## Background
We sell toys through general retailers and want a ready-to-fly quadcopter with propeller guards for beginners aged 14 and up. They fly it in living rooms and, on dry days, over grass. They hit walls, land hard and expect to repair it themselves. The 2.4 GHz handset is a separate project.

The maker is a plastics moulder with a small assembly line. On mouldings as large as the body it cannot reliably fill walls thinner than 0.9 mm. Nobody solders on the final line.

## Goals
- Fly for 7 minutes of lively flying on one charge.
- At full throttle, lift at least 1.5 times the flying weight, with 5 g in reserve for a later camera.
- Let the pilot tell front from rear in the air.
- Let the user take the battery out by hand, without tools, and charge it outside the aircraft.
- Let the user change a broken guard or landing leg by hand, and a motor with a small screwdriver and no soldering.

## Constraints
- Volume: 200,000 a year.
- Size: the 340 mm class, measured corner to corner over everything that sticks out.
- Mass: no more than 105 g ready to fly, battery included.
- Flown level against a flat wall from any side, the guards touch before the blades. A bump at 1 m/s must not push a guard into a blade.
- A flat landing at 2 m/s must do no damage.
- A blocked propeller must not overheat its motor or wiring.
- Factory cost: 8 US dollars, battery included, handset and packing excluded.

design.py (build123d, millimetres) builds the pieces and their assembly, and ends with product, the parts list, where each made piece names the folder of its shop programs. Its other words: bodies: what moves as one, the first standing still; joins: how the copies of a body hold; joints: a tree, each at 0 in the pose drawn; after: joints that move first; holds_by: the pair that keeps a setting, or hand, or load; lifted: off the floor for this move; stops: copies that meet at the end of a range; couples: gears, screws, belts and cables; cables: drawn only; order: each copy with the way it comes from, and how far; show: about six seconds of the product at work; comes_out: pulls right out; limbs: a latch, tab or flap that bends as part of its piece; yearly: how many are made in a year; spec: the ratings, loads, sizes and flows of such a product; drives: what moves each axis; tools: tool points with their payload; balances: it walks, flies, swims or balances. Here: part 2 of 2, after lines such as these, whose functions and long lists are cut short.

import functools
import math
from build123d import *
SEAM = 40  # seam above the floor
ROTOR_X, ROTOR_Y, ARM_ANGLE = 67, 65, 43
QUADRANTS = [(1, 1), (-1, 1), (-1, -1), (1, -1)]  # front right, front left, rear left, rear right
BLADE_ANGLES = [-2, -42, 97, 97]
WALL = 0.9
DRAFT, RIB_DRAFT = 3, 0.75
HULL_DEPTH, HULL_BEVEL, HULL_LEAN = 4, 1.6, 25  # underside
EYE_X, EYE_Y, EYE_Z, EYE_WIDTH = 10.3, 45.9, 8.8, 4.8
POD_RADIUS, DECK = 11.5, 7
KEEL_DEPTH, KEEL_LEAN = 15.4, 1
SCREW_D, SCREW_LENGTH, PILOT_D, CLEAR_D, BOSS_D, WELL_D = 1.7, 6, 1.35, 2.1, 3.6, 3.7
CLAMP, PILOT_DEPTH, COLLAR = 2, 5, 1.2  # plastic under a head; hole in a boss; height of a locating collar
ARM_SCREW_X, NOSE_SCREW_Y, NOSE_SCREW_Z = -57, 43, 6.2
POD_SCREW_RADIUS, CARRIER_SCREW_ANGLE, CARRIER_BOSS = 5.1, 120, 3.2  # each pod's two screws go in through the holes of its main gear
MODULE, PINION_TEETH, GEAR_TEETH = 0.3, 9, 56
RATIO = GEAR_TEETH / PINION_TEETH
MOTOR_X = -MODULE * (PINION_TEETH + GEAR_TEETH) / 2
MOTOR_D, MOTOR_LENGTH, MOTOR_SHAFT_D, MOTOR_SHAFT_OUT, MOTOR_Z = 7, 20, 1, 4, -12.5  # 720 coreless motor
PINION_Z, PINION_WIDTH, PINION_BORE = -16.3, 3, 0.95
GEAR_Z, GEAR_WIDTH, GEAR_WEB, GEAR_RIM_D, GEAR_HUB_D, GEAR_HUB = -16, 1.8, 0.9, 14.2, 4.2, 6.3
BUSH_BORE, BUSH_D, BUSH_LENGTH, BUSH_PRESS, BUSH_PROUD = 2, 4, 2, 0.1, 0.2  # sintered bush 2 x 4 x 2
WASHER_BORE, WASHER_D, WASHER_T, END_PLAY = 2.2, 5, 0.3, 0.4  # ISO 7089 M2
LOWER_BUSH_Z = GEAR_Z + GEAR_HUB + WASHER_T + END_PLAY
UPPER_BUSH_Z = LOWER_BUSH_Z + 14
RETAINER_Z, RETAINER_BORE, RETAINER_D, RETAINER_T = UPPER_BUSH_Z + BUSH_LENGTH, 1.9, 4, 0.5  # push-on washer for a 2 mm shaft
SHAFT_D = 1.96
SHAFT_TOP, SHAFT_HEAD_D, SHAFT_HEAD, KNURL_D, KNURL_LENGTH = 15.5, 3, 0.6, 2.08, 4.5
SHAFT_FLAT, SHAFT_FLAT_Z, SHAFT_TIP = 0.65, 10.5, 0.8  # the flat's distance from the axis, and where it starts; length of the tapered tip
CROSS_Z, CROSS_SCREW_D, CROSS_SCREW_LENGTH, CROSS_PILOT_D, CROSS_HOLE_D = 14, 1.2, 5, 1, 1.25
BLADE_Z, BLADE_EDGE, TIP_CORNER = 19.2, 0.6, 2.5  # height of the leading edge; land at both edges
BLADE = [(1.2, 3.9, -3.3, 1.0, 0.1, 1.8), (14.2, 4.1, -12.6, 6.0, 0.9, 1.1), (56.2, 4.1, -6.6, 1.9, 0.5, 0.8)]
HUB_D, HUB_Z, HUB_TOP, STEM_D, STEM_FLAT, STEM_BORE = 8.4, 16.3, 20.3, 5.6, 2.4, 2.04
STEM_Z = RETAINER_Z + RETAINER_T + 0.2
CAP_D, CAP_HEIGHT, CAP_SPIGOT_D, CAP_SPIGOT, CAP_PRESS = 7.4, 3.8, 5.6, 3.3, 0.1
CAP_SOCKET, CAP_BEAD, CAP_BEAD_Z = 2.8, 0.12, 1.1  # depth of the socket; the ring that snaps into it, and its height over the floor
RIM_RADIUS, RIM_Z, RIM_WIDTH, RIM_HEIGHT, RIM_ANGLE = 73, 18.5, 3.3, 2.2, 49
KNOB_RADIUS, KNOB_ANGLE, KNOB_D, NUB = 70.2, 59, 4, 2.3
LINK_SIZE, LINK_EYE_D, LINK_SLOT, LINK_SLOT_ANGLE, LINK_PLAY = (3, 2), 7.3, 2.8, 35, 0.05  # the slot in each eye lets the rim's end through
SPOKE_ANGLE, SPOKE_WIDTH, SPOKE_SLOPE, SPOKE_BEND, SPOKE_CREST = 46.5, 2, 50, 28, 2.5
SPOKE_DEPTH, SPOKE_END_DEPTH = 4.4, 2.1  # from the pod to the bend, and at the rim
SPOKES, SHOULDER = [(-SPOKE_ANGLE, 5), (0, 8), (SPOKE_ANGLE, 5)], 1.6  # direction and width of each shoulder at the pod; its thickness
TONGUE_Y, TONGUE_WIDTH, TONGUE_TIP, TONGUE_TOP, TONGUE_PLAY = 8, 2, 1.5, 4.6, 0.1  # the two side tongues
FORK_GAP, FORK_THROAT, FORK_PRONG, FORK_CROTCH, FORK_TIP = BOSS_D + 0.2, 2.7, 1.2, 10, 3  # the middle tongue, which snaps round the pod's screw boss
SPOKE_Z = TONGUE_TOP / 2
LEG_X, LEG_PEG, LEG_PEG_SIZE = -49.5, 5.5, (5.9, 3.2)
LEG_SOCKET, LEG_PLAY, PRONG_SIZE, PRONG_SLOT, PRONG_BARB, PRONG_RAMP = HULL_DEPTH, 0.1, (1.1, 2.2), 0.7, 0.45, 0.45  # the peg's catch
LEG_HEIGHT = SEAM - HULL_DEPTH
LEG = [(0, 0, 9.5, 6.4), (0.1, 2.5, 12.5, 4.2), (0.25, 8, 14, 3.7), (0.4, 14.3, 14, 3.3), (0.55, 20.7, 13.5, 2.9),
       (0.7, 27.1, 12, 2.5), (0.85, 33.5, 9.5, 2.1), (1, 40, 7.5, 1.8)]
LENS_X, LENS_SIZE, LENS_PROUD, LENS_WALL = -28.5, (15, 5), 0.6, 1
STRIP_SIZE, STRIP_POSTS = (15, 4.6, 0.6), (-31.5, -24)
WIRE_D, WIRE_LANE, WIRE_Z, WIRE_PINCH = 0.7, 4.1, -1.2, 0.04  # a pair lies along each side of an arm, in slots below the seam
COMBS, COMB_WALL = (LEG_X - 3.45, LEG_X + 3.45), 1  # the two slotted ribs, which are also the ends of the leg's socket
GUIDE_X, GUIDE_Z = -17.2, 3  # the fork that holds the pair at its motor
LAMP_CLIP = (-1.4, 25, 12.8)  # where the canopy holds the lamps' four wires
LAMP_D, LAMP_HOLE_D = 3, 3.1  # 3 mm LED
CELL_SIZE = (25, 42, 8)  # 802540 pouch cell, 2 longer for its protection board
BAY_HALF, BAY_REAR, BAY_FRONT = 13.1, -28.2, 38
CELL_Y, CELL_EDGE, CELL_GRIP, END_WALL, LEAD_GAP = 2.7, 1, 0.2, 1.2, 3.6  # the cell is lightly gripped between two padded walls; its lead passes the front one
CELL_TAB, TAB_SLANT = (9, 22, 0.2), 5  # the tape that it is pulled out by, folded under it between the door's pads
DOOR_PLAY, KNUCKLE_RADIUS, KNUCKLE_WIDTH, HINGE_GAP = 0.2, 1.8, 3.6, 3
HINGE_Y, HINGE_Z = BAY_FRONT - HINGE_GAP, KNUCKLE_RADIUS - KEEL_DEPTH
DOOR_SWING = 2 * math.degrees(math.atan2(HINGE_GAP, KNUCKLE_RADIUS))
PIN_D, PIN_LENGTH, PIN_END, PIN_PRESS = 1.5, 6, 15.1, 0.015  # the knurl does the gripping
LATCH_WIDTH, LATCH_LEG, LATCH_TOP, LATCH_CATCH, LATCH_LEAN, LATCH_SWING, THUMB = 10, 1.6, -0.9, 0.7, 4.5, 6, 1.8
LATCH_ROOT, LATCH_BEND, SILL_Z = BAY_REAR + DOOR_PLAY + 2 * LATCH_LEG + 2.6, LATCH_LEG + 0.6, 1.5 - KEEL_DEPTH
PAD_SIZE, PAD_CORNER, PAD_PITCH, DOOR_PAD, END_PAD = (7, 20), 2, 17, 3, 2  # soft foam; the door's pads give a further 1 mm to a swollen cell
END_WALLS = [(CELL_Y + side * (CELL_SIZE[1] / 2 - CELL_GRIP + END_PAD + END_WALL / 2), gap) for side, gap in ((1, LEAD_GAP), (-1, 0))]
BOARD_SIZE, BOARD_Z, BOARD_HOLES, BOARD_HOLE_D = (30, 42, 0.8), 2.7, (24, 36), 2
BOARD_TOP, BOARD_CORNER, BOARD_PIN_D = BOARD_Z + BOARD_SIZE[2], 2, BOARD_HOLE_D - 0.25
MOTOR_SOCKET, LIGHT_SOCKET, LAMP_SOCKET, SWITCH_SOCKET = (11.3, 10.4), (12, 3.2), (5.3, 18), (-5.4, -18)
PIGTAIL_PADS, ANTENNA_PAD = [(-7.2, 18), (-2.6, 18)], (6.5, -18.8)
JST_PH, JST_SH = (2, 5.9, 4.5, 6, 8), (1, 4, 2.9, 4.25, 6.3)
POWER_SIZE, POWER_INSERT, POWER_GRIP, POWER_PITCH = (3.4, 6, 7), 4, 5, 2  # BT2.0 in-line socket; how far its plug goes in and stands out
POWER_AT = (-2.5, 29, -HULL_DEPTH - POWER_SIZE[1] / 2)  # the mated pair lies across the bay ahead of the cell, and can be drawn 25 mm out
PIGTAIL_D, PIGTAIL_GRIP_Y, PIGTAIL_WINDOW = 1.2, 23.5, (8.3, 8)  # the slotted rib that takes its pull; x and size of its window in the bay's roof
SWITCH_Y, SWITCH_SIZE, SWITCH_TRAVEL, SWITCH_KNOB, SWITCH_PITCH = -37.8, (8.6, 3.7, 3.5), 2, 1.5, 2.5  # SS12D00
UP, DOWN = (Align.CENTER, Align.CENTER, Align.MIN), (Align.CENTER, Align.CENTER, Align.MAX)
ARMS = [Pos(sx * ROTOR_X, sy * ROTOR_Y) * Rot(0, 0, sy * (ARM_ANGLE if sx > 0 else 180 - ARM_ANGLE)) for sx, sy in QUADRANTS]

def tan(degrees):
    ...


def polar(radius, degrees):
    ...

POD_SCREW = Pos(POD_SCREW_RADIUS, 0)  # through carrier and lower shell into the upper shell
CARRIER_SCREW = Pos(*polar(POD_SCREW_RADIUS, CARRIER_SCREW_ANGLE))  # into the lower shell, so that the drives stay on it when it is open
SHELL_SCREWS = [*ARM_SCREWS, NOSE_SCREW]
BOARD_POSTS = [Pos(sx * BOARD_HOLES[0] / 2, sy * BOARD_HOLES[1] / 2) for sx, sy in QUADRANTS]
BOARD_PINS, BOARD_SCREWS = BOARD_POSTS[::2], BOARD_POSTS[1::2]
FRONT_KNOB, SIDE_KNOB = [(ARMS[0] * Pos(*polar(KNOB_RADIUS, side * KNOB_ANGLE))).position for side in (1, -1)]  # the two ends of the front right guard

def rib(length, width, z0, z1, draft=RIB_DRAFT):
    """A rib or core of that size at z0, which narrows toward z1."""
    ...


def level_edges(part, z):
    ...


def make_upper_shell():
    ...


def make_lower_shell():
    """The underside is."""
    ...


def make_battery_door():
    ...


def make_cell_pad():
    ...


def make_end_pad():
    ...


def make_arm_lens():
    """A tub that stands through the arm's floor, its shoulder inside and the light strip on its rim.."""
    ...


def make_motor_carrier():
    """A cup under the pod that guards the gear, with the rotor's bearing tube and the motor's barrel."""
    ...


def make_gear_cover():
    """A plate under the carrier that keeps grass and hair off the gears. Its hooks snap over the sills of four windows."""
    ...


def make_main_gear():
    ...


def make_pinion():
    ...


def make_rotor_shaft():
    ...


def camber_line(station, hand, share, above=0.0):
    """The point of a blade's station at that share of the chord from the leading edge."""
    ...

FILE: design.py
def blade(hand):
    sections = []
    for station in BLADE:
        _, lead, trail, drop, _, thickness = station
        slant = math.hypot(1, drop / (lead - trail))
        upper, lower = ([camber_line(station, hand, share, side * slant * t / 2) for share, t in ((0, BLADE_EDGE), (0.5, thickness), (1, BLADE_EDGE))] for side in (1, -1))
        sections.append(Face(Wire([Edge.make_three_point_arc(*upper), Edge.make_line(upper[2], lower[2]),
                                   Edge.make_three_point_arc(*lower[::-1]), Edge.make_line(lower[0], upper[0])])))
    tip, lead, trail = BLADE[-1][:3]
    with BuildPart() as part:
        loft(sections, ruled=True)
        with BuildSketch() as plan:  # rounds the tip's corners
            Polygon((0, hand * (lead + 2)), (tip - 0.1, hand * (lead + 0.05)), (tip - 0.1, hand * (trail - 0.05)), (0, 3 * hand * trail), align=None)
            fillet(plan.vertices().group_by(Axis.X)[-1], TIP_CORNER)
        extrude(amount=2 * BLADE_Z, both=True, mode=Mode.INTERSECT)
    return part.part


def cap_bead(radius, floor):
    """The section of the ring on a cap's spigot, and of its groove in the hub."""
    return [(radius, floor + CAP_BEAD_Z - 0.5), (radius + CAP_BEAD, floor + CAP_BEAD_Z), (radius, floor + CAP_BEAD_Z + 0.3)]


def propeller(hand):
    """hand 1 lifts when it turns anticlockwise, seen from above."""
    with BuildPart() as part:
        with BuildSketch(Plane.XZ):
            Polygon((0, STEM_Z), (STEM_D / 2 - 0.15, STEM_Z), (STEM_D / 2, HUB_Z), (HUB_D / 2 - 0.07, HUB_Z), (HUB_D / 2, HUB_TOP - 0.3), (HUB_D / 2 - 0.3, HUB_TOP), (0, HUB_TOP), align=None)
        revolve(axis=Axis.Z)
        with PolarLocations(0, 2):
            add(blade(hand))
        bore, socket, floor = STEM_BORE / 2, (CAP_SPIGOT_D - CAP_PRESS) / 2, HUB_TOP - CAP_SOCKET
        with BuildSketch(Plane.XZ):  # socket for the cap
            Polygon((0, floor), (socket, floor), *cap_bead(socket, floor), (socket, HUB_TOP), (0, HUB_TOP), align=None)
        revolve(axis=Axis.Z, mode=Mode.SUBTRACT)
        with BuildPart(mode=Mode.SUBTRACT):  # the bore stops on the shaft's tip and fits its flat, so that the cross holes are in line
            add(turned((0, STEM_Z), (bore + 0.3, STEM_Z), (bore, STEM_Z + 0.4), (bore, SHAFT_TOP), (0, SHAFT_TOP)))
            with BuildSketch(Plane.YZ):
                flat = SHAFT_FLAT + (STEM_BORE - SHAFT_D) / 2
                Polygon((STEM_BORE, SHAFT_FLAT_Z - 0.8), (STEM_BORE, HUB_Z), (flat, HUB_Z), (flat, SHAFT_FLAT_Z + 0.8), align=None)
            extrude(amount=STEM_BORE, both=True, mode=Mode.SUBTRACT)
        seat = STEM_FLAT + 1 + (HUB_Z - CROSS_Z) * tan(RIB_DRAFT)  # a flat for the cross screw's head
        add(Pos(0, seat) * rib(STEM_D, 2, HUB_Z, STEM_Z, -RIB_DRAFT), mode=Mode.SUBTRACT)
        with Locations((0, 0, CROSS_Z)):
            Cylinder(CROSS_PILOT_D / 2, 2 * STEM_D, rotation=(90, 0, 0), mode=Mode.SUBTRACT)
    return part.part


def make_propeller_a():
    return propeller(1)


def make_propeller_b():
    return propeller(-1)


def make_hub_cap():
    """It stands on the floor of the hub's socket, its rim clear of the propeller's gate mark."""
    radius, spigot, hollow = CAP_D / 2, CAP_SPIGOT_D / 2, CAP_SPIGOT_D / 2 - 0.9
    with BuildPart() as part:
        with BuildSketch(Plane.XZ):
            with BuildLine():
                RadiusArc((radius, CAP_HEIGHT - radius), (0, CAP_HEIGHT), -radius)
                Line((0, CAP_HEIGHT), (0, 0.85 + hollow))
                RadiusArc((0, 0.85 + hollow), (hollow - 0.05, 0.9), hollow - 0.05)
                Polyline((hollow - 0.05, 0.9), (hollow, -CAP_SPIGOT), (spigot - 0.2, -CAP_SPIGOT), (spigot, 0.4 - CAP_SPIGOT), *cap_bead(spigot, -CAP_SPIGOT),
                         (spigot, 0), (radius, 0), (radius, CAP_HEIGHT - radius))
            make_face()
        revolve(axis=Axis.Z)
    return part.part


# ================================================================ guard and leg
def spoke_line(end, start=POD_RADIUS + 1):
    """A spoke's middle line in the XZ plane: level from the pod, a bend upward, and a crest into the rim."""
    run, rise = math.sin(math.radians(SPOKE_SLOPE)), 1 - math.cos(math.radians(SPOKE_SLOPE))
    climb = RIM_Z - SPOKE_Z - (SPOKE_BEND + SPOKE_CREST) * rise
    crest = Vector(RIM_RADIUS, 0, RIM_Z)
    high = crest - Vector(run, 0, rise) * SPOKE_CREST
    low = high - Vector(climb / tan(SPOKE_SLOPE), 0, climb)
    foot = low - Vector(run, 0, rise) * SPOKE_BEND
    edges = [Edge.make_line((start, 0, SPOKE_Z), foot), Edge.make_tangent_arc(foot, (1, 0, 0), low), Edge.make_line(low, high),
             Edge.make_tangent_arc(high, high - low, crest), Edge.make_line(crest, (end, 0, RIM_Z))]
    return Wire(edges)


def rim_section(radius, angle, width, height):
    way = polar(1, angle)
    return Face(Plane((*polar(radius, angle), RIM_Z), x_dir=(*way, 0), z_dir=(-way[1], way[0], 0)) * Wire.make_ellipse(width / 2, height / 2))


def spoke_section(path, share):
    """A spoke is as deep as a push on the rim asks: less and less as it climbs to the rim's height."""
    at = path @ share
    depth = max(SPOKE_DEPTH * math.sqrt((RIM_Z - at.Z) / (RIM_Z - SPOKE_Z)), SPOKE_END_DEPTH)
    return Face(Plane(at, x_dir=(path % share).cross(Vector(0, 1, 0)), z_dir=path % share) * Wire.make_ellipse(depth / 2, SPOKE_WIDTH / 2))


def guard_root():
    """A shoulder against the pod for each spoke. The three tongues behind them slide in together, and the middle one snaps round the screw boss."""
    wall, neck, half = POD_RADIUS + 0.15, SPOKE_WIDTH / 2 + 0.15, FORK_GAP / 2 + FORK_PRONG
    throat = POD_SCREW_RADIUS - math.sqrt(FORK_GAP ** 2 - FORK_THROAT ** 2) / 2
    with BuildPart() as part:
        with BuildSketch():
            for angle, width in SPOKES:
                with Locations(Rot(0, 0, angle)):
                    Polygon((wall - 1, -width / 2), (wall + SHOULDER, 0.3 - width / 2), (wall + 2 * SHOULDER, -neck), (wall + 2 * SHOULDER, neck),
                            (wall + SHOULDER, width / 2 - 0.3), (wall - 1, width / 2), align=None)
            Circle(wall, mode=Mode.SUBTRACT)
            for side in (1, -1):  # tongues
                with Locations((TONGUE_TIP, side * TONGUE_Y)):
                    RectangleRounded(math.sqrt(wall ** 2 - TONGUE_Y ** 2) + SHOULDER - TONGUE_TIP, TONGUE_WIDTH, 0.6, align=(Align.MIN, Align.CENTER))
            with Locations((FORK_TIP, 0)):
                RectangleRounded(wall + SHOULDER / 2 - FORK_TIP, 2 * half, 0.4, align=(Align.MIN, Align.CENTER))
            with Locations((POD_SCREW_RADIUS - FORK_GAP / 2, 0)):
                SlotOverall(FORK_CROTCH - POD_SCREW_RADIUS + FORK_GAP / 2, FORK_GAP, align=(Align.MIN, Align.CENTER), mode=Mode.SUBTRACT)
            Polygon((FORK_TIP, -FORK_GAP / 2 - 0.1), (throat, -FORK_THROAT / 2), (throat, FORK_THROAT / 2), (FORK_TIP, FORK_GAP / 2 + 0.1), align=None, mode=Mode.SUBTRACT)
        extrude(amount=TONGUE_TOP)
        for tip, y, width in ((FORK_TIP, 0, 2 * half), (TONGUE_TIP, TONGUE_Y, TONGUE_WIDTH), (TONGUE_TIP, -TONGUE_Y, TONGUE_WIDTH)):  # lead-ins
            with BuildSketch(Plane.XZ.offset(-y)):
                with Locations((tip, 0), (tip, TONGUE_TOP)):
                    RegularPolygon(0.45, 4)
            extrude(amount=width / 2 + 0.1, both=True, mode=Mode.SUBTRACT)
    return part.part


def make_guard():
    with BuildPart() as part:
        revolve(rim_section(RIM_RADIUS, -RIM_ANGLE, RIM_WIDTH, RIM_HEIGHT), Axis.Z, 2 * RIM_ANGLE)
        for side in (1, -1):  # the rim's ends taper and turn in to their knobs
            loft([rim_section(RIM_RADIUS + (KNOB_RADIUS - RIM_RADIUS) * t * t, side * (RIM_ANGLE + (KNOB_ANGLE - RIM_ANGLE) * t),
                              RIM_WIDTH + (SPOKE_WIDTH - 0.4 - RIM_WIDTH) * t, RIM_HEIGHT + (SPOKE_WIDTH - RIM_HEIGHT) * t) for t in (0, 0.5, 1)])
            with Locations((*polar(KNOB_RADIUS, side * KNOB_ANGLE), RIM_Z)):
                Sphere(KNOB_D / 2, rotation=(0, 0, side * KNOB_ANGLE))
        for angle, _ in SPOKES:
            level, bend, climb, *crest = spoke_line(RIM_RADIUS + (0.3 if angle else NUB)).edges()
            with BuildPart(mode=Mode.PRIVATE) as spoke:
                extrude(spoke_section(level, 0), amount=level.length)
                loft([spoke_section(Wire([bend, climb]), k / 8) for k in range(9)])
                sweep(spoke_section(climb, 1), Wire(crest))
            add(Rot(0, 0, angle) * spoke.part)
        add(guard_root())
    return part.part


def guard_link(half):
    """A bar between the knobs of two guards, its outer side toward y. Each eye snaps over a knob from above."""
    with BuildPart() as part:
        with BuildSketch():
            Rectangle(2 * half, LINK_SIZE[0])
            with Locations((half, 0), (-half, 0)):
                Circle(LINK_EYE_D / 2)
            with Locations(Pos(half, 0) * Rot(0, 0, LINK_SLOT_ANGLE), Pos(-half, 0) * Rot(0, 0, 180 - LINK_SLOT_ANGLE)):
                Rectangle(LINK_EYE_D, LINK_SLOT, align=(Align.MIN, Align.CENTER), mode=Mode.SUBTRACT)
        extrude(amount=LINK_SIZE[1] / 2, both=True)
        with Locations((half, 0, 0), (-half, 0, 0)):
            Sphere(KNOB_D / 2 + LINK_PLAY, mode=Mode.SUBTRACT)
    return part.part


def make_long_link():
    return guard_link(FRONT_KNOB.X)


def make_short_link():
    return guard_link(SIDE_KNOB.Y)


def make_leg():
    """A leaf spring, tapered for even stress: at about 6.6 N it has sunk 15.5 mm."""
    with BuildPart() as part:
        loft([Face(Plane((splay, 0, -share * LEG_HEIGHT), x_dir=(0, 1, 0), z_dir=(0, 0, 1)) * Wire.make_ellipse(width / 2, thickness / 2)) for share, splay, width, thickness in LEG])
        length, width = LEG_PEG_SIZE
        with BuildSketch():
            with Locations((-length / 2, 0)):
                RectangleRounded(length - PRONG_SIZE[0] - PRONG_SLOT, width, 0.6, align=(Align.MIN, Align.CENTER))
        extrude(amount=LEG_PEG)
        chamfer(level_edges(part, LEG_PEG), 0.3)
        with BuildSketch(Plane.XZ):
            back, face = length / 2 - PRONG_SIZE[0], length / 2
            Polygon((back, 0), (face, 0), (face, LEG_SOCKET), (face + PRONG_BARB, LEG_SOCKET + PRONG_RAMP), (face - 0.1, LEG_PEG), (back, LEG_PEG), align=None)
        extrude(amount=PRONG_SIZE[1] / 2, both=True)
    return part.part


# ================================================================ board
def make_flight_board():
    """The bare board."""
    with BuildPart() as part:
        with BuildSketch():
            RectangleRounded(*BOARD_SIZE[:2], BOARD_CORNER)
            with Locations(*BOARD_POSTS):
                Circle(BOARD_HOLE_D / 2, mode=Mode.SUBTRACT)
        extrude(amount=BOARD_SIZE[2])
    return part.part


# ================================================================ bought parts
def turned(*profile):
    with BuildPart() as part:
        with BuildSketch(Plane.XZ):
            Polygon(*profile, align=None)
        revolve(axis=Axis.Z)
    return part.part


def make_screw(d, length):
    """Pan-head tapping screw with a cross recess."""
    head, high = 0.95 * d, 0.83 * d
    with BuildPart() as part:
        add(turned((0, -length), (0.09 * d, -length), (d / 2, 0.8 * d - length), (d / 2, 0), (head, 0), (head, 0.58 * high), (0.69 * head, high), (0, high)))
        with Locations((0, 0, high)), PolarLocations(0, 2, angular_range=180):
            Box(d, 0.24 * d, 0.5 * d, align=DOWN, mode=Mode.SUBTRACT)
    return part.part


def make_ring(bore, outside, height):
    return turned((bore / 2, 0), (outside / 2, 0), (outside / 2, height), (bore / 2, height))


def make_hinge_pin():
    radius = PIN_D / 2
    return turned((0, 0), (radius - 0.15, 0), (radius, 0.15), (radius, PIN_LENGTH - 0.15), (radius - 0.15, PIN_LENGTH), (0, PIN_LENGTH))


def make_motor_can():
    radius, bore = MOTOR_D / 2, MOTOR_SHAFT_D / 2 + 0.02
    return turned((bore, 0), (radius - 0.3, 0), (radius, 0.3), (radius, MOTOR_LENGTH), (0, MOTOR_LENGTH), (0, MOTOR_LENGTH - 2), (bore, MOTOR_LENGTH - 2))


def make_motor_shaft():
    radius, top = MOTOR_SHAFT_D / 2, MOTOR_LENGTH - 2.05
    return turned((0, -MOTOR_SHAFT_OUT), (radius - 0.1, -MOTOR_SHAFT_OUT), (radius, 0.15 - MOTOR_SHAFT_OUT), (radius, top), (0, top))


def make_nose_lamp():
    """3 mm LED, its legs clipped."""
    with BuildPart() as part:
        Cylinder(LAMP_D / 2, 5.16, align=UP)
        fillet(level_edges(part, 5.16), LAMP_D / 2 - 0.05)
        Cylinder(1.9, 1, align=UP)
        with GridLocations(2.5, 1, 2, 1):
            Box(0.5, 0.5, 4, align=DOWN)
    return part.part


def make_light_strip():
    """Two chip LEDs that face down, and their resistor."""
    with BuildPart() as part:
        Box(*STRIP_SIZE, align=DOWN)
        with Locations((0, 0, -STRIP_SIZE[2])):
            with GridLocations(7.4, 1, 2, 1):
                Box(3.2, 2.7, 1.1, align=DOWN)
            Box(1.6, 0.8, 0.5, align=DOWN)
    return part.part


def make_cell():
    with BuildPart() as part:
        Box(*CELL_SIZE, align=DOWN)
        fillet(part.edges().filter_by(Axis.Y), CELL_EDGE)
        with Locations(Pos(0, 1 - CELL_SIZE[1] / 2, -CELL_SIZE[2]) * Rot(-TAB_SLANT, 0, 0)):
            Box(*CELL_TAB, align=(Align.CENTER, Align.MIN, Align.CENTER))
    return part.part


def make_switch_case():
    with BuildPart() as part:
        Box(*SWITCH_SIZE, align=UP)
        Box(SWITCH_KNOB + SWITCH_TRAVEL, SWITCH_KNOB + 0.1, 1, align=UP, mode=Mode.SUBTRACT)
        with Locations((0, 0, 0.4)):
            Box(SWITCH_KNOB + SWITCH_TRAVEL + 2.2, SWITCH_KNOB + 1.1, 1.6, align=UP, mode=Mode.SUBTRACT)
        with Locations((0, 0, SWITCH_SIZE[2])), GridLocations(SWITCH_PITCH, 1, 3, 1):
            Box(0.5, 0.4, 2, align=UP)
    return part.part


def make_switch_knob():
    with BuildPart() as part:
        with Locations((0, 0, 0.45)):
            Box(SWITCH_KNOB + 2, SWITCH_KNOB + 1, 1.5, align=UP)
            Box(SWITCH_KNOB, SWITCH_KNOB, 3.5, align=DOWN)
    return part.part


def plug_body(family, grow=0.0):
    """The part of a plug that enters its socket, with the key on one side."""
    _, length, width, height, _ = family
    with BuildPart() as part:
        with Locations((0, 0, height)):
            Box(length - 1 + grow, width - 1.1 + grow, 0.7 * height, align=DOWN)
            with Locations((0, -width / 4, 0)):
                Box(length / 4 + grow, width / 2, 0.6 * height, align=DOWN)
    return part.part


def make_socket(family):
    with BuildPart() as part:
        Box(*family[1:4], align=UP)
        add(plug_body(family, -0.02), mode=Mode.SUBTRACT)
    return part.part


def make_plug(family):
    _, length, width, height, mated = family
    with BuildPart() as part:
        add(plug_body(family))
        with Locations((0, 0, height)):
            Box(length - 0.1, width - 0.4, mated - height, align=UP)
    return part.part


def power_tongue(grow):
    """The part of the battery plug that enters its socket; one cut corner keys it."""
    width, length, _ = POWER_SIZE
    with BuildPart() as part:
        Box(width - 1.2 + grow, length - 1.2 + grow, POWER_INSERT, align=UP)
        chamfer(part.edges().filter_by(Axis.Z).sort_by(Axis((0, 0, 0), (1, 1, 0)))[-1], 0.7)
    return part.part


def make_battery_socket():
    """An in-line housing on the board's pigtail."""
    with BuildPart() as part:
        Box(*POWER_SIZE, align=UP)
        add(power_tongue(0), mode=Mode.SUBTRACT)
    return part.part


def make_battery_plug():
    width, length, _ = POWER_SIZE
    with BuildPart() as part:
        add(power_tongue(0.02))
        Box(width, length, POWER_GRIP, align=DOWN)
    return part.part


# ================================================================ leads
def lead(d, colour, *corners, on="airframe", end_on=None):
    """A wire through these corners, each rounded to a little over three diameters."""
    points = [Vector(c) + Vector(0, 0, SEAM) for c in corners]
    ways = [(b - a).normalized() for a, b in zip(points, points[1:])]
    through = [(points[0], ways[0])]
    for corner, before, after in zip(points[1:], ways, ways[1:]):
        run = 3.05 * d * tan(before.get_angle(after) / 2)
        through += [(corner - before * run, before), (corner + after * run, after)]
    through.append((points[-1], ways[-1]))
    kept = [spot for k, spot in enumerate(through) if k in (0, len(through) - 1) or (spot[0] - through[k - 1][0]).length > 0.3]
    bodies = [on] * (len(kept) - 1) + [end_on or on]
    return {"d": d, "finish": f"{colour} plastic", "through": [[body, [round(v, 2) for v in at], [round(v, 3) for v in way]] for body, (at, way) in zip(bodies, kept)]}


def in_arm(x, y, z):
    return tuple((ARMS[0] * Pos(x, y, z)).position)


def arm_leads(quadrant, motor_colours):
    """Motor pair and light pair of one arm, from their plugs down past the board's edge and through the slots along the arm's two sides."""
    routes = []
    for side, colour in zip((1, -1), motor_colours):
        (x, y), top, edge, pair = MOTOR_SOCKET, BOARD_TOP + JST_PH[4], BOARD_SIZE[0] / 2 + 1.15 - 0.4 * side, side * (WIRE_D - WIRE_PINCH) / 2
        y, lane, tail, drop = y + side * JST_PH[0] / 2, WIRE_LANE + pair, MOTOR_Z + MOTOR_LENGTH, MOTOR_X - MOTOR_D / 2 - 0.5
        routes.append((colour, (x, y, top), (x, y, top + 2.2), (edge, y, top + 2.2), (edge, y, WIRE_Z), (edge, BOARD_HOLES[1] / 2 + 2, WIRE_Z),
                       in_arm(ARM_SCREW_X - 4, lane, WIRE_Z), in_arm(LENS_X - 1, lane, WIRE_Z), in_arm(STRIP_POSTS[1] - 1, lane, 1.5), in_arm(GUIDE_X - 2, pair, GUIDE_Z),
                       in_arm(drop, pair, GUIDE_Z), in_arm(drop, pair, tail + 2.2), in_arm(drop + 4.4, pair, tail + 2.2), in_arm(drop + 4.4, pair, tail)))
    for side, colour in zip((1, -1), ("yellow", "white")[::quadrant[0] * quadrant[1]]):  # yellow is plus
        (x, y), top, edge = LIGHT_SOCKET, BOARD_TOP + JST_SH[4], BOARD_SIZE[0] / 2 + 1.8 - 0.4 * side
        y, lane, pad = y + side * JST_SH[0] / 2, side * (WIRE_D - WIRE_PINCH) / 2 - WIRE_LANE, LENS_X - STRIP_SIZE[0] / 2 + 2
        routes.append((colour, (x, y, top), (x, y, top + 2.2), (edge, y, top + 2.2), (edge, y, 0.2), (edge + 2.1, y + 8, 0.2), in_arm(ARM_SCREW_X - 5, lane, WIRE_Z),
                       in_arm(COMBS[1] + 3.5, lane, WIRE_Z), in_arm(pad - 3, side, WIRE_D / 2 + 0.02), in_arm(pad, side, WIRE_D / 2 + 0.02)))
    return [lead(WIRE_D, colour, *[(quadrant[0] * x, quadrant[1] * y, z) for x, y, z in corners]) for colour, *corners in routes]


def battery_leads():
    """The cell's lead of about 42 mm, and the board's pigtail, whose loop in the nose pays out as cell and plug are taken from the bay."""
    leads, bend, (x, y, middle) = [], 3.1 * PIGTAIL_D, POWER_AT
    for side, colour, (pad_x, pad_y) in zip((-1, 1), ("red", "black"), PIGTAIL_PADS):
        z, tab, plug, socket, outer = middle + side * POWER_PITCH / 2, BAY_HALF - LEAD_GAP / 2 - 0.2, x - POWER_GRIP, x + POWER_SIZE[2], 0.7 * (1 - side)
        front, rise, over = y + 2 * bend, socket + bend + outer, WIRE_Z + 2 * bend
        leads.append(lead(PIGTAIL_D, colour, (tab, CELL_Y + CELL_SIZE[1] / 2, z), (tab, front, z), (plug - bend, front, z), (plug - bend, y, z), (plug, y, z), on="cell"))
        leads.append(lead(PIGTAIL_D, colour, (pad_x, pad_y, BOARD_Z), (pad_x, pad_y, WIRE_Z), (pad_x, front + outer, WIRE_Z), (pad_x, front + outer, over),
                          (rise, front + outer, over), (rise, y, over), (rise, y, z), (socket, y, z), end_on="cell"))
    return leads


def body_leads():
    leads, plug_top = [], BOARD_TOP + JST_SH[4]
    for k, (eye, leg, colour) in enumerate([(1, 1, "yellow"), (1, -1, "white"), (-1, 1, "yellow"), (-1, -1, "white")]):  # nose lamps, with a loop so that the canopy lifts off
        x, y, goal, legs = LAMP_SOCKET[0] + k - 1.5, LAMP_SOCKET[1], eye * EYE_X + 1.25 * leg, EYE_Y - WALL - 5
        back, lane, high = -4 - 0.8 * k, LAMP_CLIP[0] + (1.5 - k) * (WIRE_D - WIRE_PINCH / 3), LAMP_CLIP[2]
        leads.append(lead(WIRE_D, colour, (x, y, plug_top), (x, y, high), (x, back, high), (lane, back, high), (lane, 28.5 + 0.6 * leg * -eye, high), (goal, legs - 3 + 0.4 * leg * -eye, EYE_Z), (goal, legs, EYE_Z)))
    for side, colour in ((-1, "black"), (1, "red")):  # switch: middle and left pin, so it is on with the knob to the left
        x, y, goal, pins = SWITCH_SOCKET[0] + side * JST_SH[0], SWITCH_SOCKET[1], (side - 1) * SWITCH_PITCH / 2, WALL - HULL_DEPTH + SWITCH_SIZE[2] + 2
        leads.append(lead(0.6, colour, (x, y, plug_top), (x, y, plug_top + 2), (goal, SWITCH_Y + 6, plug_top), (goal, SWITCH_Y, plug_top), (goal, SWITCH_Y, pins)))
    x, y = ANTENNA_PAD  # a quarter wave, 31 mm
    leads.append(lead(0.6, "white", (x, y, BOARD_TOP), (x, y, BOARD_TOP + 7), (x, y - 20, BOARD_TOP + 7), (x + 0.5, y - 21, BOARD_TOP + 1.7)))
    return leads


# ================================================================ assembly
if __name__ == "__main__":
    seam, flip = Pos(0, 0, SEAM), Rot(180, 0, 0)
    pods = [seam * arm for arm in ARMS]
    rotors = [Pos(pod.position) * Rot(0, 0, angle) for pod, angle in zip(pods, BLADE_ANGLES)]
    motors = [pod * Pos(MOTOR_X, 0, MOTOR_Z) for pod in pods]
    board = seam * Pos(0, 0, BOARD_TOP)
    motor_sockets = [board * Pos(sx * MOTOR_SOCKET[0], sy * MOTOR_SOCKET[1]) * Rot(0, 0, 90 * sy) for sx, sy in QUADRANTS]
    light_sockets = [board * Pos(sx * LIGHT_SOCKET[0], sy * LIGHT_SOCKET[1]) * Rot(0, 0, 90 * sx) for sx, sy in QUADRANTS]
    lamp_socket, switch_socket = board * Pos(*LAMP_SOCKET), board * Pos(*SWITCH_SOCKET)
    switch = seam * Pos(0, SWITCH_Y, WALL - HULL_DEPTH)
    door_pad, end_pad = make_cell_pad(), make_end_pad()
    end_walls = [Pos(-gap / 2, y, -HULL_DEPTH) * Rot(0, 0, 90 * side) * Pos(-END_WALL / 2, 0) * Rot(0, -90 - RIB_DRAFT, 0) * Pos(-CELL_SIZE[2] / 2, 0) for side, (y, gap) in zip((1, -1), END_WALLS)]
    connector = seam * Plane(POWER_AT, x_dir=(0, 1, 0), z_dir=(1, 0, 0)).location
    three_way, four_way = ((JST_SH[0], JST_SH[1] + more * JST_SH[0], *JST_SH[2:]) for more in (1, 2))
    screw, cross_screw = make_screw(SCREW_D, SCREW_LENGTH), make_screw(CROSS_SCREW_D, CROSS_SCREW_LENGTH)
    carrier, guard, leg, lens, cap = make_motor_carrier(), make_guard(), make_leg(), make_arm_lens(), make_hub_cap()
    cover, long_link, short_link = make_gear_cover(), make_long_link(), make_short_link()
    gear, pinion, shaft, propeller_a, propeller_b = make_main_gear(), make_pinion(), make_rotor_shaft(), make_propeller_a(), make_propeller_b()
    can, spindle, strip, lamp, pin = make_motor_can(), make_motor_shaft(), make_light_strip(), make_nose_lamp(), make_hinge_pin()
    bush, washer = make_ring(BUSH_BORE, BUSH_D, BUSH_LENGTH), make_ring(WASHER_BORE, WASHER_D, WASHER_T)
    retainer = make_ring(RETAINER_BORE, RETAINER_D, RETAINER_T)
    ph_socket, ph_plug, sh_socket, sh_plug = make_socket(JST_PH), make_plug(JST_PH), make_socket(JST_SH), make_plug(JST_SH)
    assembly = Compound(children=[
        seam * make_lower_shell(),  # Lower shell-1
        seam * make_upper_shell(),  # Upper shell-1
        *[pod * carrier for pod in pods],  # Motor carrier
        *[pod * cover for pod in pods],  # Gear cover
        *[pod * guard for pod in pods],  # Propeller guard
        *[seam * Rot(0, 0, turn) * Pos(0, FRONT_KNOB.Y, RIM_Z) * long_link for turn in (0, 180)],  # Long link
        *[seam * Rot(0, 0, turn) * Pos(0, SIDE_KNOB.X, RIM_Z) * short_link for turn in (-90, 90)],  # Short link
        *[pod * Pos(LEG_X, 0, -HULL_DEPTH) * leg for pod in pods],  # Landing leg
        *[pod * Pos(0, 0, z) * bush for z in (LOWER_BUSH_Z, UPPER_BUSH_Z) for pod in pods],  # Bush
        *[place * can for place in motors[1::2]],  # Clockwise motor
        *[place * spindle for place in motors[1::2]],  # Clockwise motor shaft
        *[place * can for place in motors[::2]],  # Anticlockwise motor
        *[place * spindle for place in motors[::2]],  # Anticlockwise motor shaft
        *[pod * Pos(MOTOR_X, 0, PINION_Z) * Rot(0, 0, 180 / PINION_TEETH) * pinion for pod in pods],  # Pinion
        *[pod * Pos(0, 0, GEAR_Z) * gear for pod in pods],  # Main gear
        *[pod * Pos(0, 0, GEAR_Z + GEAR_HUB) * washer for pod in pods],  # Thrust washer
        *[place * shaft for place in rotors],  # Rotor shaft
        *[pod * Pos(0, 0, RETAINER_Z) * retainer for pod in pods],  # Shaft retainer
        rotors[0] * propeller_a,  # Red propeller A-1
        rotors[1] * propeller_b,  # Red propeller B-1
        rotors[2] * propeller_a,  # White propeller A-1
        rotors[3] * propeller_b,  # White propeller B-1
        *[place * Pos(0, STEM_FLAT, CROSS_Z) * Rot(-90, 0, 0) * cross_screw for place in rotors],  # Propeller screw
        *[place * Pos(0, 0, HUB_TOP - CAP_SOCKET + CAP_SPIGOT) * cap for place in rotors],  # Hub cap
        *[pod * Pos(LENS_X, 0) * lens for pod in pods],  # Arm lens
        *[pod * Pos(LENS_X, 0) * strip for pod in pods],  # Light strip
        *[seam * Pos(side * EYE_X, EYE_Y - WALL - 1, EYE_Z) * Rot(-90, 0, 0) * lamp for side in (1, -1)],  # Nose lamp
        seam * Pos(0, 0, BOARD_Z) * make_flight_board(),  # Flight board-1
        *[place * ph_socket for place in motor_sockets],  # Motor socket
        *[place * ph_plug for place in motor_sockets],  # Motor plug
        *[place * sh_socket for place in light_sockets],  # Two-way socket
        *[place * sh_plug for place in light_sockets],  # Two-way plug
        switch_socket * make_socket(three_way),  # Switch socket-1
        switch_socket * make_plug(three_way),  # Switch plug-1
        lamp_socket * make_socket(four_way),  # Lamp socket-1
        lamp_socket * make_plug(four_way),  # Lamp plug-1
        switch * make_switch_case(),  # Power switch-1
        switch * Pos(SWITCH_TRAVEL / 2, 0) * make_switch_knob(),  # Switch knob-1
        seam * Pos(0, CELL_Y, -HULL_DEPTH) * make_cell(),  # Battery-1
        connector * make_battery_socket(),  # Battery socket-1
        connector * make_battery_plug(),  # Battery plug-1
        seam * make_battery_door(),  # Battery door-1
        *[seam * Pos(side * PAD_PITCH / 2, CELL_Y, WALL - KEEL_DEPTH) * door_pad for side in (1, -1)],  # Foam pad
        *[seam * place * end_pad for place in end_walls],  # End pad
        *[seam * Pos(side * PIN_END, HINGE_Y, HINGE_Z) * Rot(0, -90 * side, 0) * pin for side in (1, -1)],  # Hinge pin
        *[seam * place * Pos(0, 0, -CLAMP) * flip * screw for place in SHELL_SCREWS],  # Shell screw
        *[pod * CARRIER_SCREW * Pos(0, 0, -2 * WALL) * flip * screw for pod in pods],  # Carrier screw
        *[pod * POD_SCREW * Pos(0, 0, -2 * WALL) * flip * screw for pod in pods],  # Pod screw
        *[board * place * screw for place in BOARD_SCREWS],  # Board screw
    ])


# ================================================================ product
def copies(name, count=4):
    return [f"{name}-{k + 1}" for k in range(count)]


def made(folder, material, finish):
    return {"folder": folder, "material": material, "finish": finish}


def bought(name, material, finish, grams):
    return {"bought": name, "material": material, "finish": finish, "grams": grams}


def put(names, way, travel=25):
    return {"put": names if isinstance(names, list) else [names], "from": [round(v, 4) for v in way], "travel": travel}


def motor(hand, material, finish, grams):
    return bought(f"coreless brushed DC motor 720, 7 x 20 mm, 3.7 V 1.6 A, 42000 rpm at 0.0007 N m, {hand}", material, finish, grams)


ABOVE, BELOW = (0, 0, 1), (0, 0, -1)
CORNERS = ["front right", "front left", "rear left", "rear right"]
PROPELLERS = ["Red propeller A-1", "Red propeller B-1", "White propeller A-1", "White propeller B-1"]
CANS = ["Anticlockwise motor-1", "Clockwise motor-1", "Anticlockwise motor-2", "Clockwise motor-2"]
SPINDLES = [name.replace("-", " shaft-") for name in CANS]
SPINS = [1, -1, 1, -1]  # seen from above; a motor's hand is seen from its shaft end, which points down
# At a rotor: full throttle gives 0.0007 N m x 6.22, less a tenth for the gears, at 42000 / 6.22 rpm; the blades ask 0.0038 there, and lift 0.39 N.
# 70 % of that torque is borne for a whole flight. A hover with the camera asks 0.0025 at 5400 rpm, which is 1 A and 1.1 W of heat in each motor.
RATED_TORQUE, FULL_TORQUE, FULL_RPM = 0.0027, 0.0039, 6750
LATCH_CREST = (BAY_REAR + DOOR_PLAY + LATCH_ROOT) / 2
TAPPING = f"TAPPING {SCREW_D}x{SCREW_LENGTH}"
SLIDE_SWITCH = "slide switch SS12D00, 30 V 0.3 A"


def drive_steps(k):
    """One rotor's drive, built aside as a unit that holds together: carrier, bushes, motor, and the shaft with its gear and retainer."""
    n = k + 1
    return [{"group": f"motor {n}", "steps": [{"put": [CANS[k], SPINDLES[k]]}, put(f"Pinion-{n}", BELOW)]},
            {"group": f"shaft {n}", "steps": [{"put": [f"Rotor shaft-{n}"]}, put(f"Main gear-{n}", ABOVE, 40), put(f"Thrust washer-{n}", ABOVE, 40)]},
            {"group": f"drive {n}", "steps": [{"put": [f"Motor carrier-{n}"]}, put(f"Bush-{n}", BELOW), put(f"Bush-{n + 4}", ABOVE), put(f"@motor {n}", ABOVE, 30),
                                              put(f"@shaft {n}", BELOW, 40), put(f"Shaft retainer-{n}", ABOVE)]}]


def each_drive(*pairs):
    return [[f"{a}-{n}", f"{b}-{n}", "press"] for a, b in pairs for n in range(1, 5)]


SOCKETS = [*copies("Motor socket"), *copies("Two-way socket"), "Switch socket-1", "Lamp socket-1"]
PLUGS = [name.replace("socket", "plug") for name in SOCKETS]

product = {
    "name": "Toy quadcopter with propeller guards",
    "yearly": 200000,
    "balances": True,
    "pieces": {
        "Upper shell": made("upper_shell", "ABS", "white plastic"),
        "Lower shell": made("lower_shell", "ABS", "white plastic"),
        "Battery door": made("battery_door", "ABS", "white plastic"),
        "Motor carrier": made("motor_carrier", "PA6", "#d01018 plastic"),
        "Gear cover": made("gear_cover", "PP", "black plastic"),
        "Propeller guard": made("guard", "PP", "black plastic"),
        "Long link": made("long_link", "PP", "black plastic"),
        "Short link": made("short_link", "PP", "black plastic"),
        "Landing leg": made("leg", "PP", "black plastic"),
        "Red propeller A": made("propeller_a", "PP", "#d01018 plastic"),
        "Red propeller B": made("propeller_b", "PP", "#d01018 plastic"),
        "White propeller A": made("propeller_a", "PP", "white plastic"),
        "White propeller B": made("propeller_b", "PP", "white plastic"),
        "Hub cap": made("hub_cap", "PP", "white plastic"),
        "Main gear": made("main_gear", "acetal (POM)", "#f2eedf plastic"),

        "Pinion": made("pinion", "PA6", "#e6dcb8 plastic"),
        "Rotor shaft": made("rotor_shaft", "stainless steel 304", "stainless steel"),
        "Arm lens": made("arm_lens", "PC", "clear"),
        "Foam pad": made("cell_pad", "foam", "black rubber"),
        "End pad": made("end_pad", "foam", "black rubber"),
        "Flight board": made("flight_board", "FR4", "red plastic"),
        "Clockwise motor": motor("clockwise", "steel DC01", "nickel", 3.05),
        "Clockwise motor shaft": motor("clockwise", "stainless steel 420", "steel", 0.15),
        "Anticlockwise motor": motor("anticlockwise", "steel DC01", "nickel", 3.05),
        "Anticlockwise motor shaft": motor("anticlockwise", "stainless steel 420", "steel", 0.15),
        "Bush": bought("oil-filled sintered bronze bush 2 x 4 x 2", "sintered bronze", "bronze", 0.12),
        "Thrust washer": {"bought": "ISO7089 M2"},
        "Shaft retainer": bought("push-on nylon retaining washer for a 2 mm shaft, 4 x 0.5", "PA6", "white plastic", 0.006),
        "Hinge pin": bought(f"knurled hinge pin for plastics {PIN_D} x {PIN_LENGTH}", "stainless steel 304", "stainless steel", 0.08),
        "Shell screw": {"bought": TAPPING},
        "Carrier screw": {"bought": TAPPING},
        "Pod screw": {"bought": TAPPING},
        "Board screw": {"bought": TAPPING},
        "Propeller screw": {"bought": f"TAPPING {CROSS_SCREW_D}x{CROSS_SCREW_LENGTH}"},
        "Nose lamp": {"bought": "LED 3", "finish": "clear"},
        "Light strip": bought("LED light strip 15 x 4.6, 3.7 V 20 mA, with resistor", "FR4", "white plastic", 0.1),
        "Battery": bought("lithium polymer pouch cell 802540, 3.7 V 0.55 Ah 25C, with 10 A protection board, thermistor and pull tab", "aluminium 1050-H14", "aluminium", 14.3),
        "Battery plug": bought("BT2.0 polarised in-line plug, 2 pins at 2.0 mm, 9 A", "PA6", "white plastic", 0.2),
        "Battery socket": bought("BT2.0 polarised in-line socket, 2 pins at 2.0 mm, 9 A", "PA6", "white plastic", 0.2),
        "Motor socket": bought("JST PH socket B2B-PH-K, 2 A", "PA6", "white plastic", 0.13),
        "Motor plug": bought("JST PH plug PHR-2, 2 A", "PA6", "white plastic", 0.1),
        "Two-way socket": bought("JST SH socket BM02B-SRSS, 1 A", "PA6", "#efe6cf plastic", 0.05),
        "Two-way plug": bought("JST SH plug SHR-02V, 1 A", "PA6", "white plastic", 0.03),
        "Switch socket": bought("JST SH socket BM03B-SRSS, 1 A", "PA6", "#efe6cf plastic", 0.065),  # three ways, the middle one empty, so that no light's plug fits it
        "Switch plug": bought("JST SH plug SHR-03V, 1 A", "PA6", "white plastic", 0.04),
        "Lamp socket": bought("JST SH socket BM04B-SRSS, 1 A", "PA6", "#efe6cf plastic", 0.08),
        "Lamp plug": bought("JST SH plug SHR-04V, 1 A", "PA6", "white plastic", 0.05),
        "Power switch": bought(SLIDE_SWITCH, "steel DC01", "nickel", 0.22),
        "Switch knob": bought(SLIDE_SWITCH, "acetal (POM)", "black plastic", 0.03),
    },
    "bodies": {
        "airframe": ["Lower shell-1"],
        **{f"{corner} rotor": [PROPELLERS[k], *(f"{name}-{k + 1}" for name in ("Rotor shaft", "Main gear", "Thrust washer", "Shaft retainer", "Propeller screw", "Hub cap"))]
           for k, corner in enumerate(CORNERS)},
        **{f"{corner} armature": [SPINDLES[k], f"Pinion-{k + 1}"] for k, corner in enumerate(CORNERS)},
        "door": ["Battery door-1", *copies("Foam pad", 2), *copies("Hinge pin", 2)],
        "knob": ["Switch knob-1"],
        "cell": ["Battery-1", "Battery plug-1", "Battery socket-1"],  # its lead draws the mated pair out after it, to be parted outside the bay
    },
    "joins": [
        *each_drive(("Main gear", "Rotor shaft"), ("Shaft retainer", "Rotor shaft"), ("Bush", "Motor carrier")),
        *[[f"Bush-{n + 4}", f"Motor carrier-{n}", "press"] for n in range(1, 5)],
        *[[can, carrier, "press"] for can, carrier in zip(CANS, copies("Motor carrier"))],
        *[[pinion, spindle, "press"] for pinion, spindle in zip(copies("Pinion"), SPINDLES)],  # on the motor's plain shaft; the nylon creeps, and then still holds about four times the stall torque
        *[[cap, blades, "press"] for cap, blades in zip(copies("Hub cap"), PROPELLERS)],  # and a ring in a groove
        *[[leg, "Lower shell-1", "snap"] for leg in copies("Landing leg")],
        *[[guard, "Upper shell-1", "snap"] for guard in copies("Propeller guard")],
        *[[link, f"Propeller guard-{n}", "snap"] for link, ends in (("Long link-1", (1, 2)), ("Long link-2", (3, 4)), ("Short link-1", (1, 4)), ("Short link-2", (2, 3))) for n in ends],
        *[[cover, carrier, "snap"] for cover, carrier in zip(copies("Gear cover"), copies("Motor carrier"))],
        *[[lamp, "Upper shell-1", "glue"] for lamp in copies("Nose lamp", 2)],
        *[[pin, "Battery door-1", "press"] for pin in copies("Hinge pin", 2)],
        *[[socket, "Flight board-1", "solder"] for socket in SOCKETS],
        *[[plug, socket, "press"] for plug, socket in zip(PLUGS, SOCKETS)],
        ["Battery plug-1", "Battery socket-1", "press"],
        *[[pad, seat, "glue"] for pad, seat in zip(copies("Foam pad", 2) + copies("End pad", 2), ["Battery door-1"] * 2 + ["Lower shell-1"] * 2)],  # self-adhesive
    ],
    "joints": [
        *[{"name": f"{corner} rotor", "type": "hinge", "on": "airframe", "moves": f"{corner} rotor", "at": [*arm.position][:2] + [SEAM], "axis": [0, 0, spin]}
          for corner, arm, spin in zip(CORNERS, ARMS, SPINS)],
        *[{"name": f"{corner} motor", "type": "hinge", "on": "airframe", "moves": f"{corner} armature", "at": [*(arm * Pos(MOTOR_X, 0, SEAM)).position], "axis": [0, 0, spin]}
          for corner, arm, spin in zip(CORNERS, ARMS, SPINS)],
        {"name": "door", "type": "hinge", "on": "airframe", "moves": "door", "at": [0, HINGE_Y, SEAM + HINGE_Z], "axis": [1, 0, 0], "range": [0, round(DOOR_SWING)],
         "after": {"latch": LATCH_SWING}, "holds_by": ["Battery door-1", "Lower shell-1"], "lifted": True},
        {"name": "cell", "type": "slide", "on": "airframe", "moves": "cell", "at": [0, 0, SEAM - HULL_DEPTH], "axis": [0, 0, -1], "range": [0, KEEL_DEPTH - HULL_DEPTH], "comes_out": True,
         "after": {"latch": LATCH_SWING, "door": round(DOOR_SWING)}, "holds_by": ["End pad-1", "Battery-1"], "lifted": True},
        {"name": "power", "type": "slide", "on": "airframe", "moves": "knob", "at": [0, SWITCH_Y, SEAM - HULL_DEPTH], "axis": [1, 0, 0], "range": [-SWITCH_TRAVEL, 0],
         "holds_by": ["Switch knob-1", "Power switch-1"]},
    ],
    "limbs": [{"name": "latch", "of": "Battery door-1", "box": [[-LATCH_WIDTH / 2 - 0.5, BAY_REAR - 2, -KEEL_DEPTH - THUMB - 1], [LATCH_WIDTH / 2 + 0.5, LATCH_CREST, LATCH_TOP + 1]],
               "at": [0, LATCH_CREST, SEAM + LATCH_TOP - LATCH_LEG / 2], "axis": [1, 0, 0], "range": [0, LATCH_SWING]}],
    "stops": [{"joint": "door", "at": at, "between": ["Battery door-1", "Lower shell-1"]} for at in (0, round(DOOR_SWING))]
             + [{"joint": "power", "at": at, "between": ["Switch knob-1", "Power switch-1"]} for at in (-SWITCH_TRAVEL, 0)]
             + [{"joint": "cell", "at": 0, "between": ["Battery-1", "Lower shell-1"]}],
    "couples": [{"follows": f"{corner} motor", "drive": f"{corner} rotor", "ratio": -RATIO, "between": [f"Pinion-{k + 1}", f"Main gear-{k + 1}"]} for k, corner in enumerate(CORNERS)],
    "drives": [{"joint": f"{corner} rotor", "by": [can, spindle], "rated": RATED_TORQUE, "peak": FULL_TORQUE, "speed": FULL_RPM * 6}
               for corner, can, spindle in zip(CORNERS, CANS, SPINDLES)],
    "tools": [{"on": "Battery door-1", "at": [0, 0, SEAM - KEEL_DEPTH], "payload_kg": 0.005}],
    # Rails:
    #   VBAT  3.7 V (3.0 to 4.2), 6.6 A at full throttle, 8.2 A at most: cell (13.7 A, trips at 10), BT2.0 plug (9 A) and pigtail to J1, then the main MOSFET Q5 and the regulator U4.
    #   VM    3.7 V, 8.2 A at most: Q5 to motors, lights and the regulator's enable pin. The slide switch (J11, the only three-way plug) works Q5's gate, so "off" cuts all four drives.
    #   +3V0  3.0 V, 40 mA of 300: regulator U4 to controller U1, motion sensor U2 and barometer U5 (I2C), radio U3 (SPI), and current amplifiers U6 to U9.
    # Loads:
    #   four motors, 1.6 A each at full throttle: MOSFETs Q1 to Q4 (5 A), shunts R22 to R25, sockets J2 to J5 (2 A), a pair along each arm.
    #     Unchecked, a motor at rest would draw 3.8 A from a full cell. U1 reads each shunt through its amplifier (0.4 V an ampere, up to 7 A) and trims that motor's pulses to a mean of 2 A;
    #     a motor whose current shows no back EMF for 0.3 s is blocked, and all four are stopped.
    #   four light strips, 20 mA each: MOSFET Q6, sockets J6 to J9, a pair along each arm.
    #   two nose lamps, 10 mA each: Q6 and a resistor each, socket J10, a pair to each lamp.
    #   antenna: a 31 mm wire from J12 into the tail, its far end free. There are no brakes, encoders or fans.
    "cables": [*(wire for quadrant, spin in zip(QUADRANTS, SPINS) for wire in arm_leads(quadrant, ("white", "black") if spin > 0 else ("red", "blue"))), *battery_leads(), *body_leads()],
    "order": [
        *(step for k in range(4) for step in drive_steps(k)),
        {"group": "board", "steps": [{"put": ["Flight board-1"]}, put(SOCKETS, ABOVE)]},
        {"group": "canopy", "steps": [{"put": ["Upper shell-1"]}, {"put": copies("Nose lamp", 2), "path": [[0, -6, 0], [0, 0, -25]]}]},
        {"group": "door", "steps": [{"put": ["Battery door-1"]}, put(copies("Foam pad", 2), ABOVE)]},
        {"put": ["Lower shell-1"]},
        *({"put": [f"End pad-{n}"], "path": [[0, way, 0], [0, 0, -20]]} for n, way in ((1, -4), (2, 4))),
        *(step for n in range(1, 5) for step in (put(f"@drive {n}", BELOW, 40), put(f"Carrier screw-{n}", BELOW))),
        put(copies("Arm lens"), ABOVE),
        put(copies("Light strip"), ABOVE),
        put(["Power switch-1", "Switch knob-1"], ABOVE),
        put("@board", ABOVE),
        put(copies("Board screw", len(BOARD_SCREWS)), ABOVE),
        put(PLUGS, ABOVE),
        put("@canopy", ABOVE, 30),
        put(copies("Shell screw", len(SHELL_SCREWS)), BELOW),
        put(copies("Pod screw"), BELOW),
        put(copies("Gear cover"), BELOW),
        *(put(f"Propeller guard-{k + 1}", (sx * math.cos(math.radians(ARM_ANGLE)), sy * math.sin(math.radians(ARM_ANGLE)), 0), 15) for k, (sx, sy) in enumerate(QUADRANTS)),
        put(PROPELLERS, ABOVE),
        *(put(f"Propeller screw-{k + 1}", (*polar(1, angle + 90), 0), 8) for k, angle in enumerate(BLADE_ANGLES)),
        put(copies("Hub cap"), ABOVE),
        put([*copies("Long link", 2), *copies("Short link", 2)], ABOVE),
        put("Battery-1", BELOW),
        {"group": "connector", "steps": [{"put": ["Battery socket-1"]}, put("Battery plug-1", (-1, 0, 0), 8)]},
        put("@connector", BELOW),
        put("@door", BELOW),
        put("Hinge pin-1", (1, 0, 0), 8),
        put("Hinge pin-2", (-1, 0, 0), 8),
        put(copies("Landing leg"), BELOW),
    ],
    "show": [
        {"move": {"power": -SWITCH_TRAVEL}, "seconds": 0.5},
        {"light": True, "seconds": 0.5},
        {"move": {f"{corner} rotor": 360 for corner in CORNERS}, "seconds": 1.5},
        {"move": {f"{corner} rotor": 2880 for corner in CORNERS}, "seconds": 3.5, "steady": True},
    ],
    "spec": {
        "size": [283, 279, None],
        "grams": 98,
        # The watts are the mean of a lively flight: about 10.4 in a hover, and 24 at full throttle.
        "volts": 3.7, "watts": 14.3, "run_hours": 0.12, "use": "toy, outdoor", "rpm": FULL_RPM,
        "loads": [{"on": "Lower shell-1", "newtons": 26.5, "way": [0, 0, -1], "at": [0, 0, SEAM - HULL_DEPTH]}],
    },
}
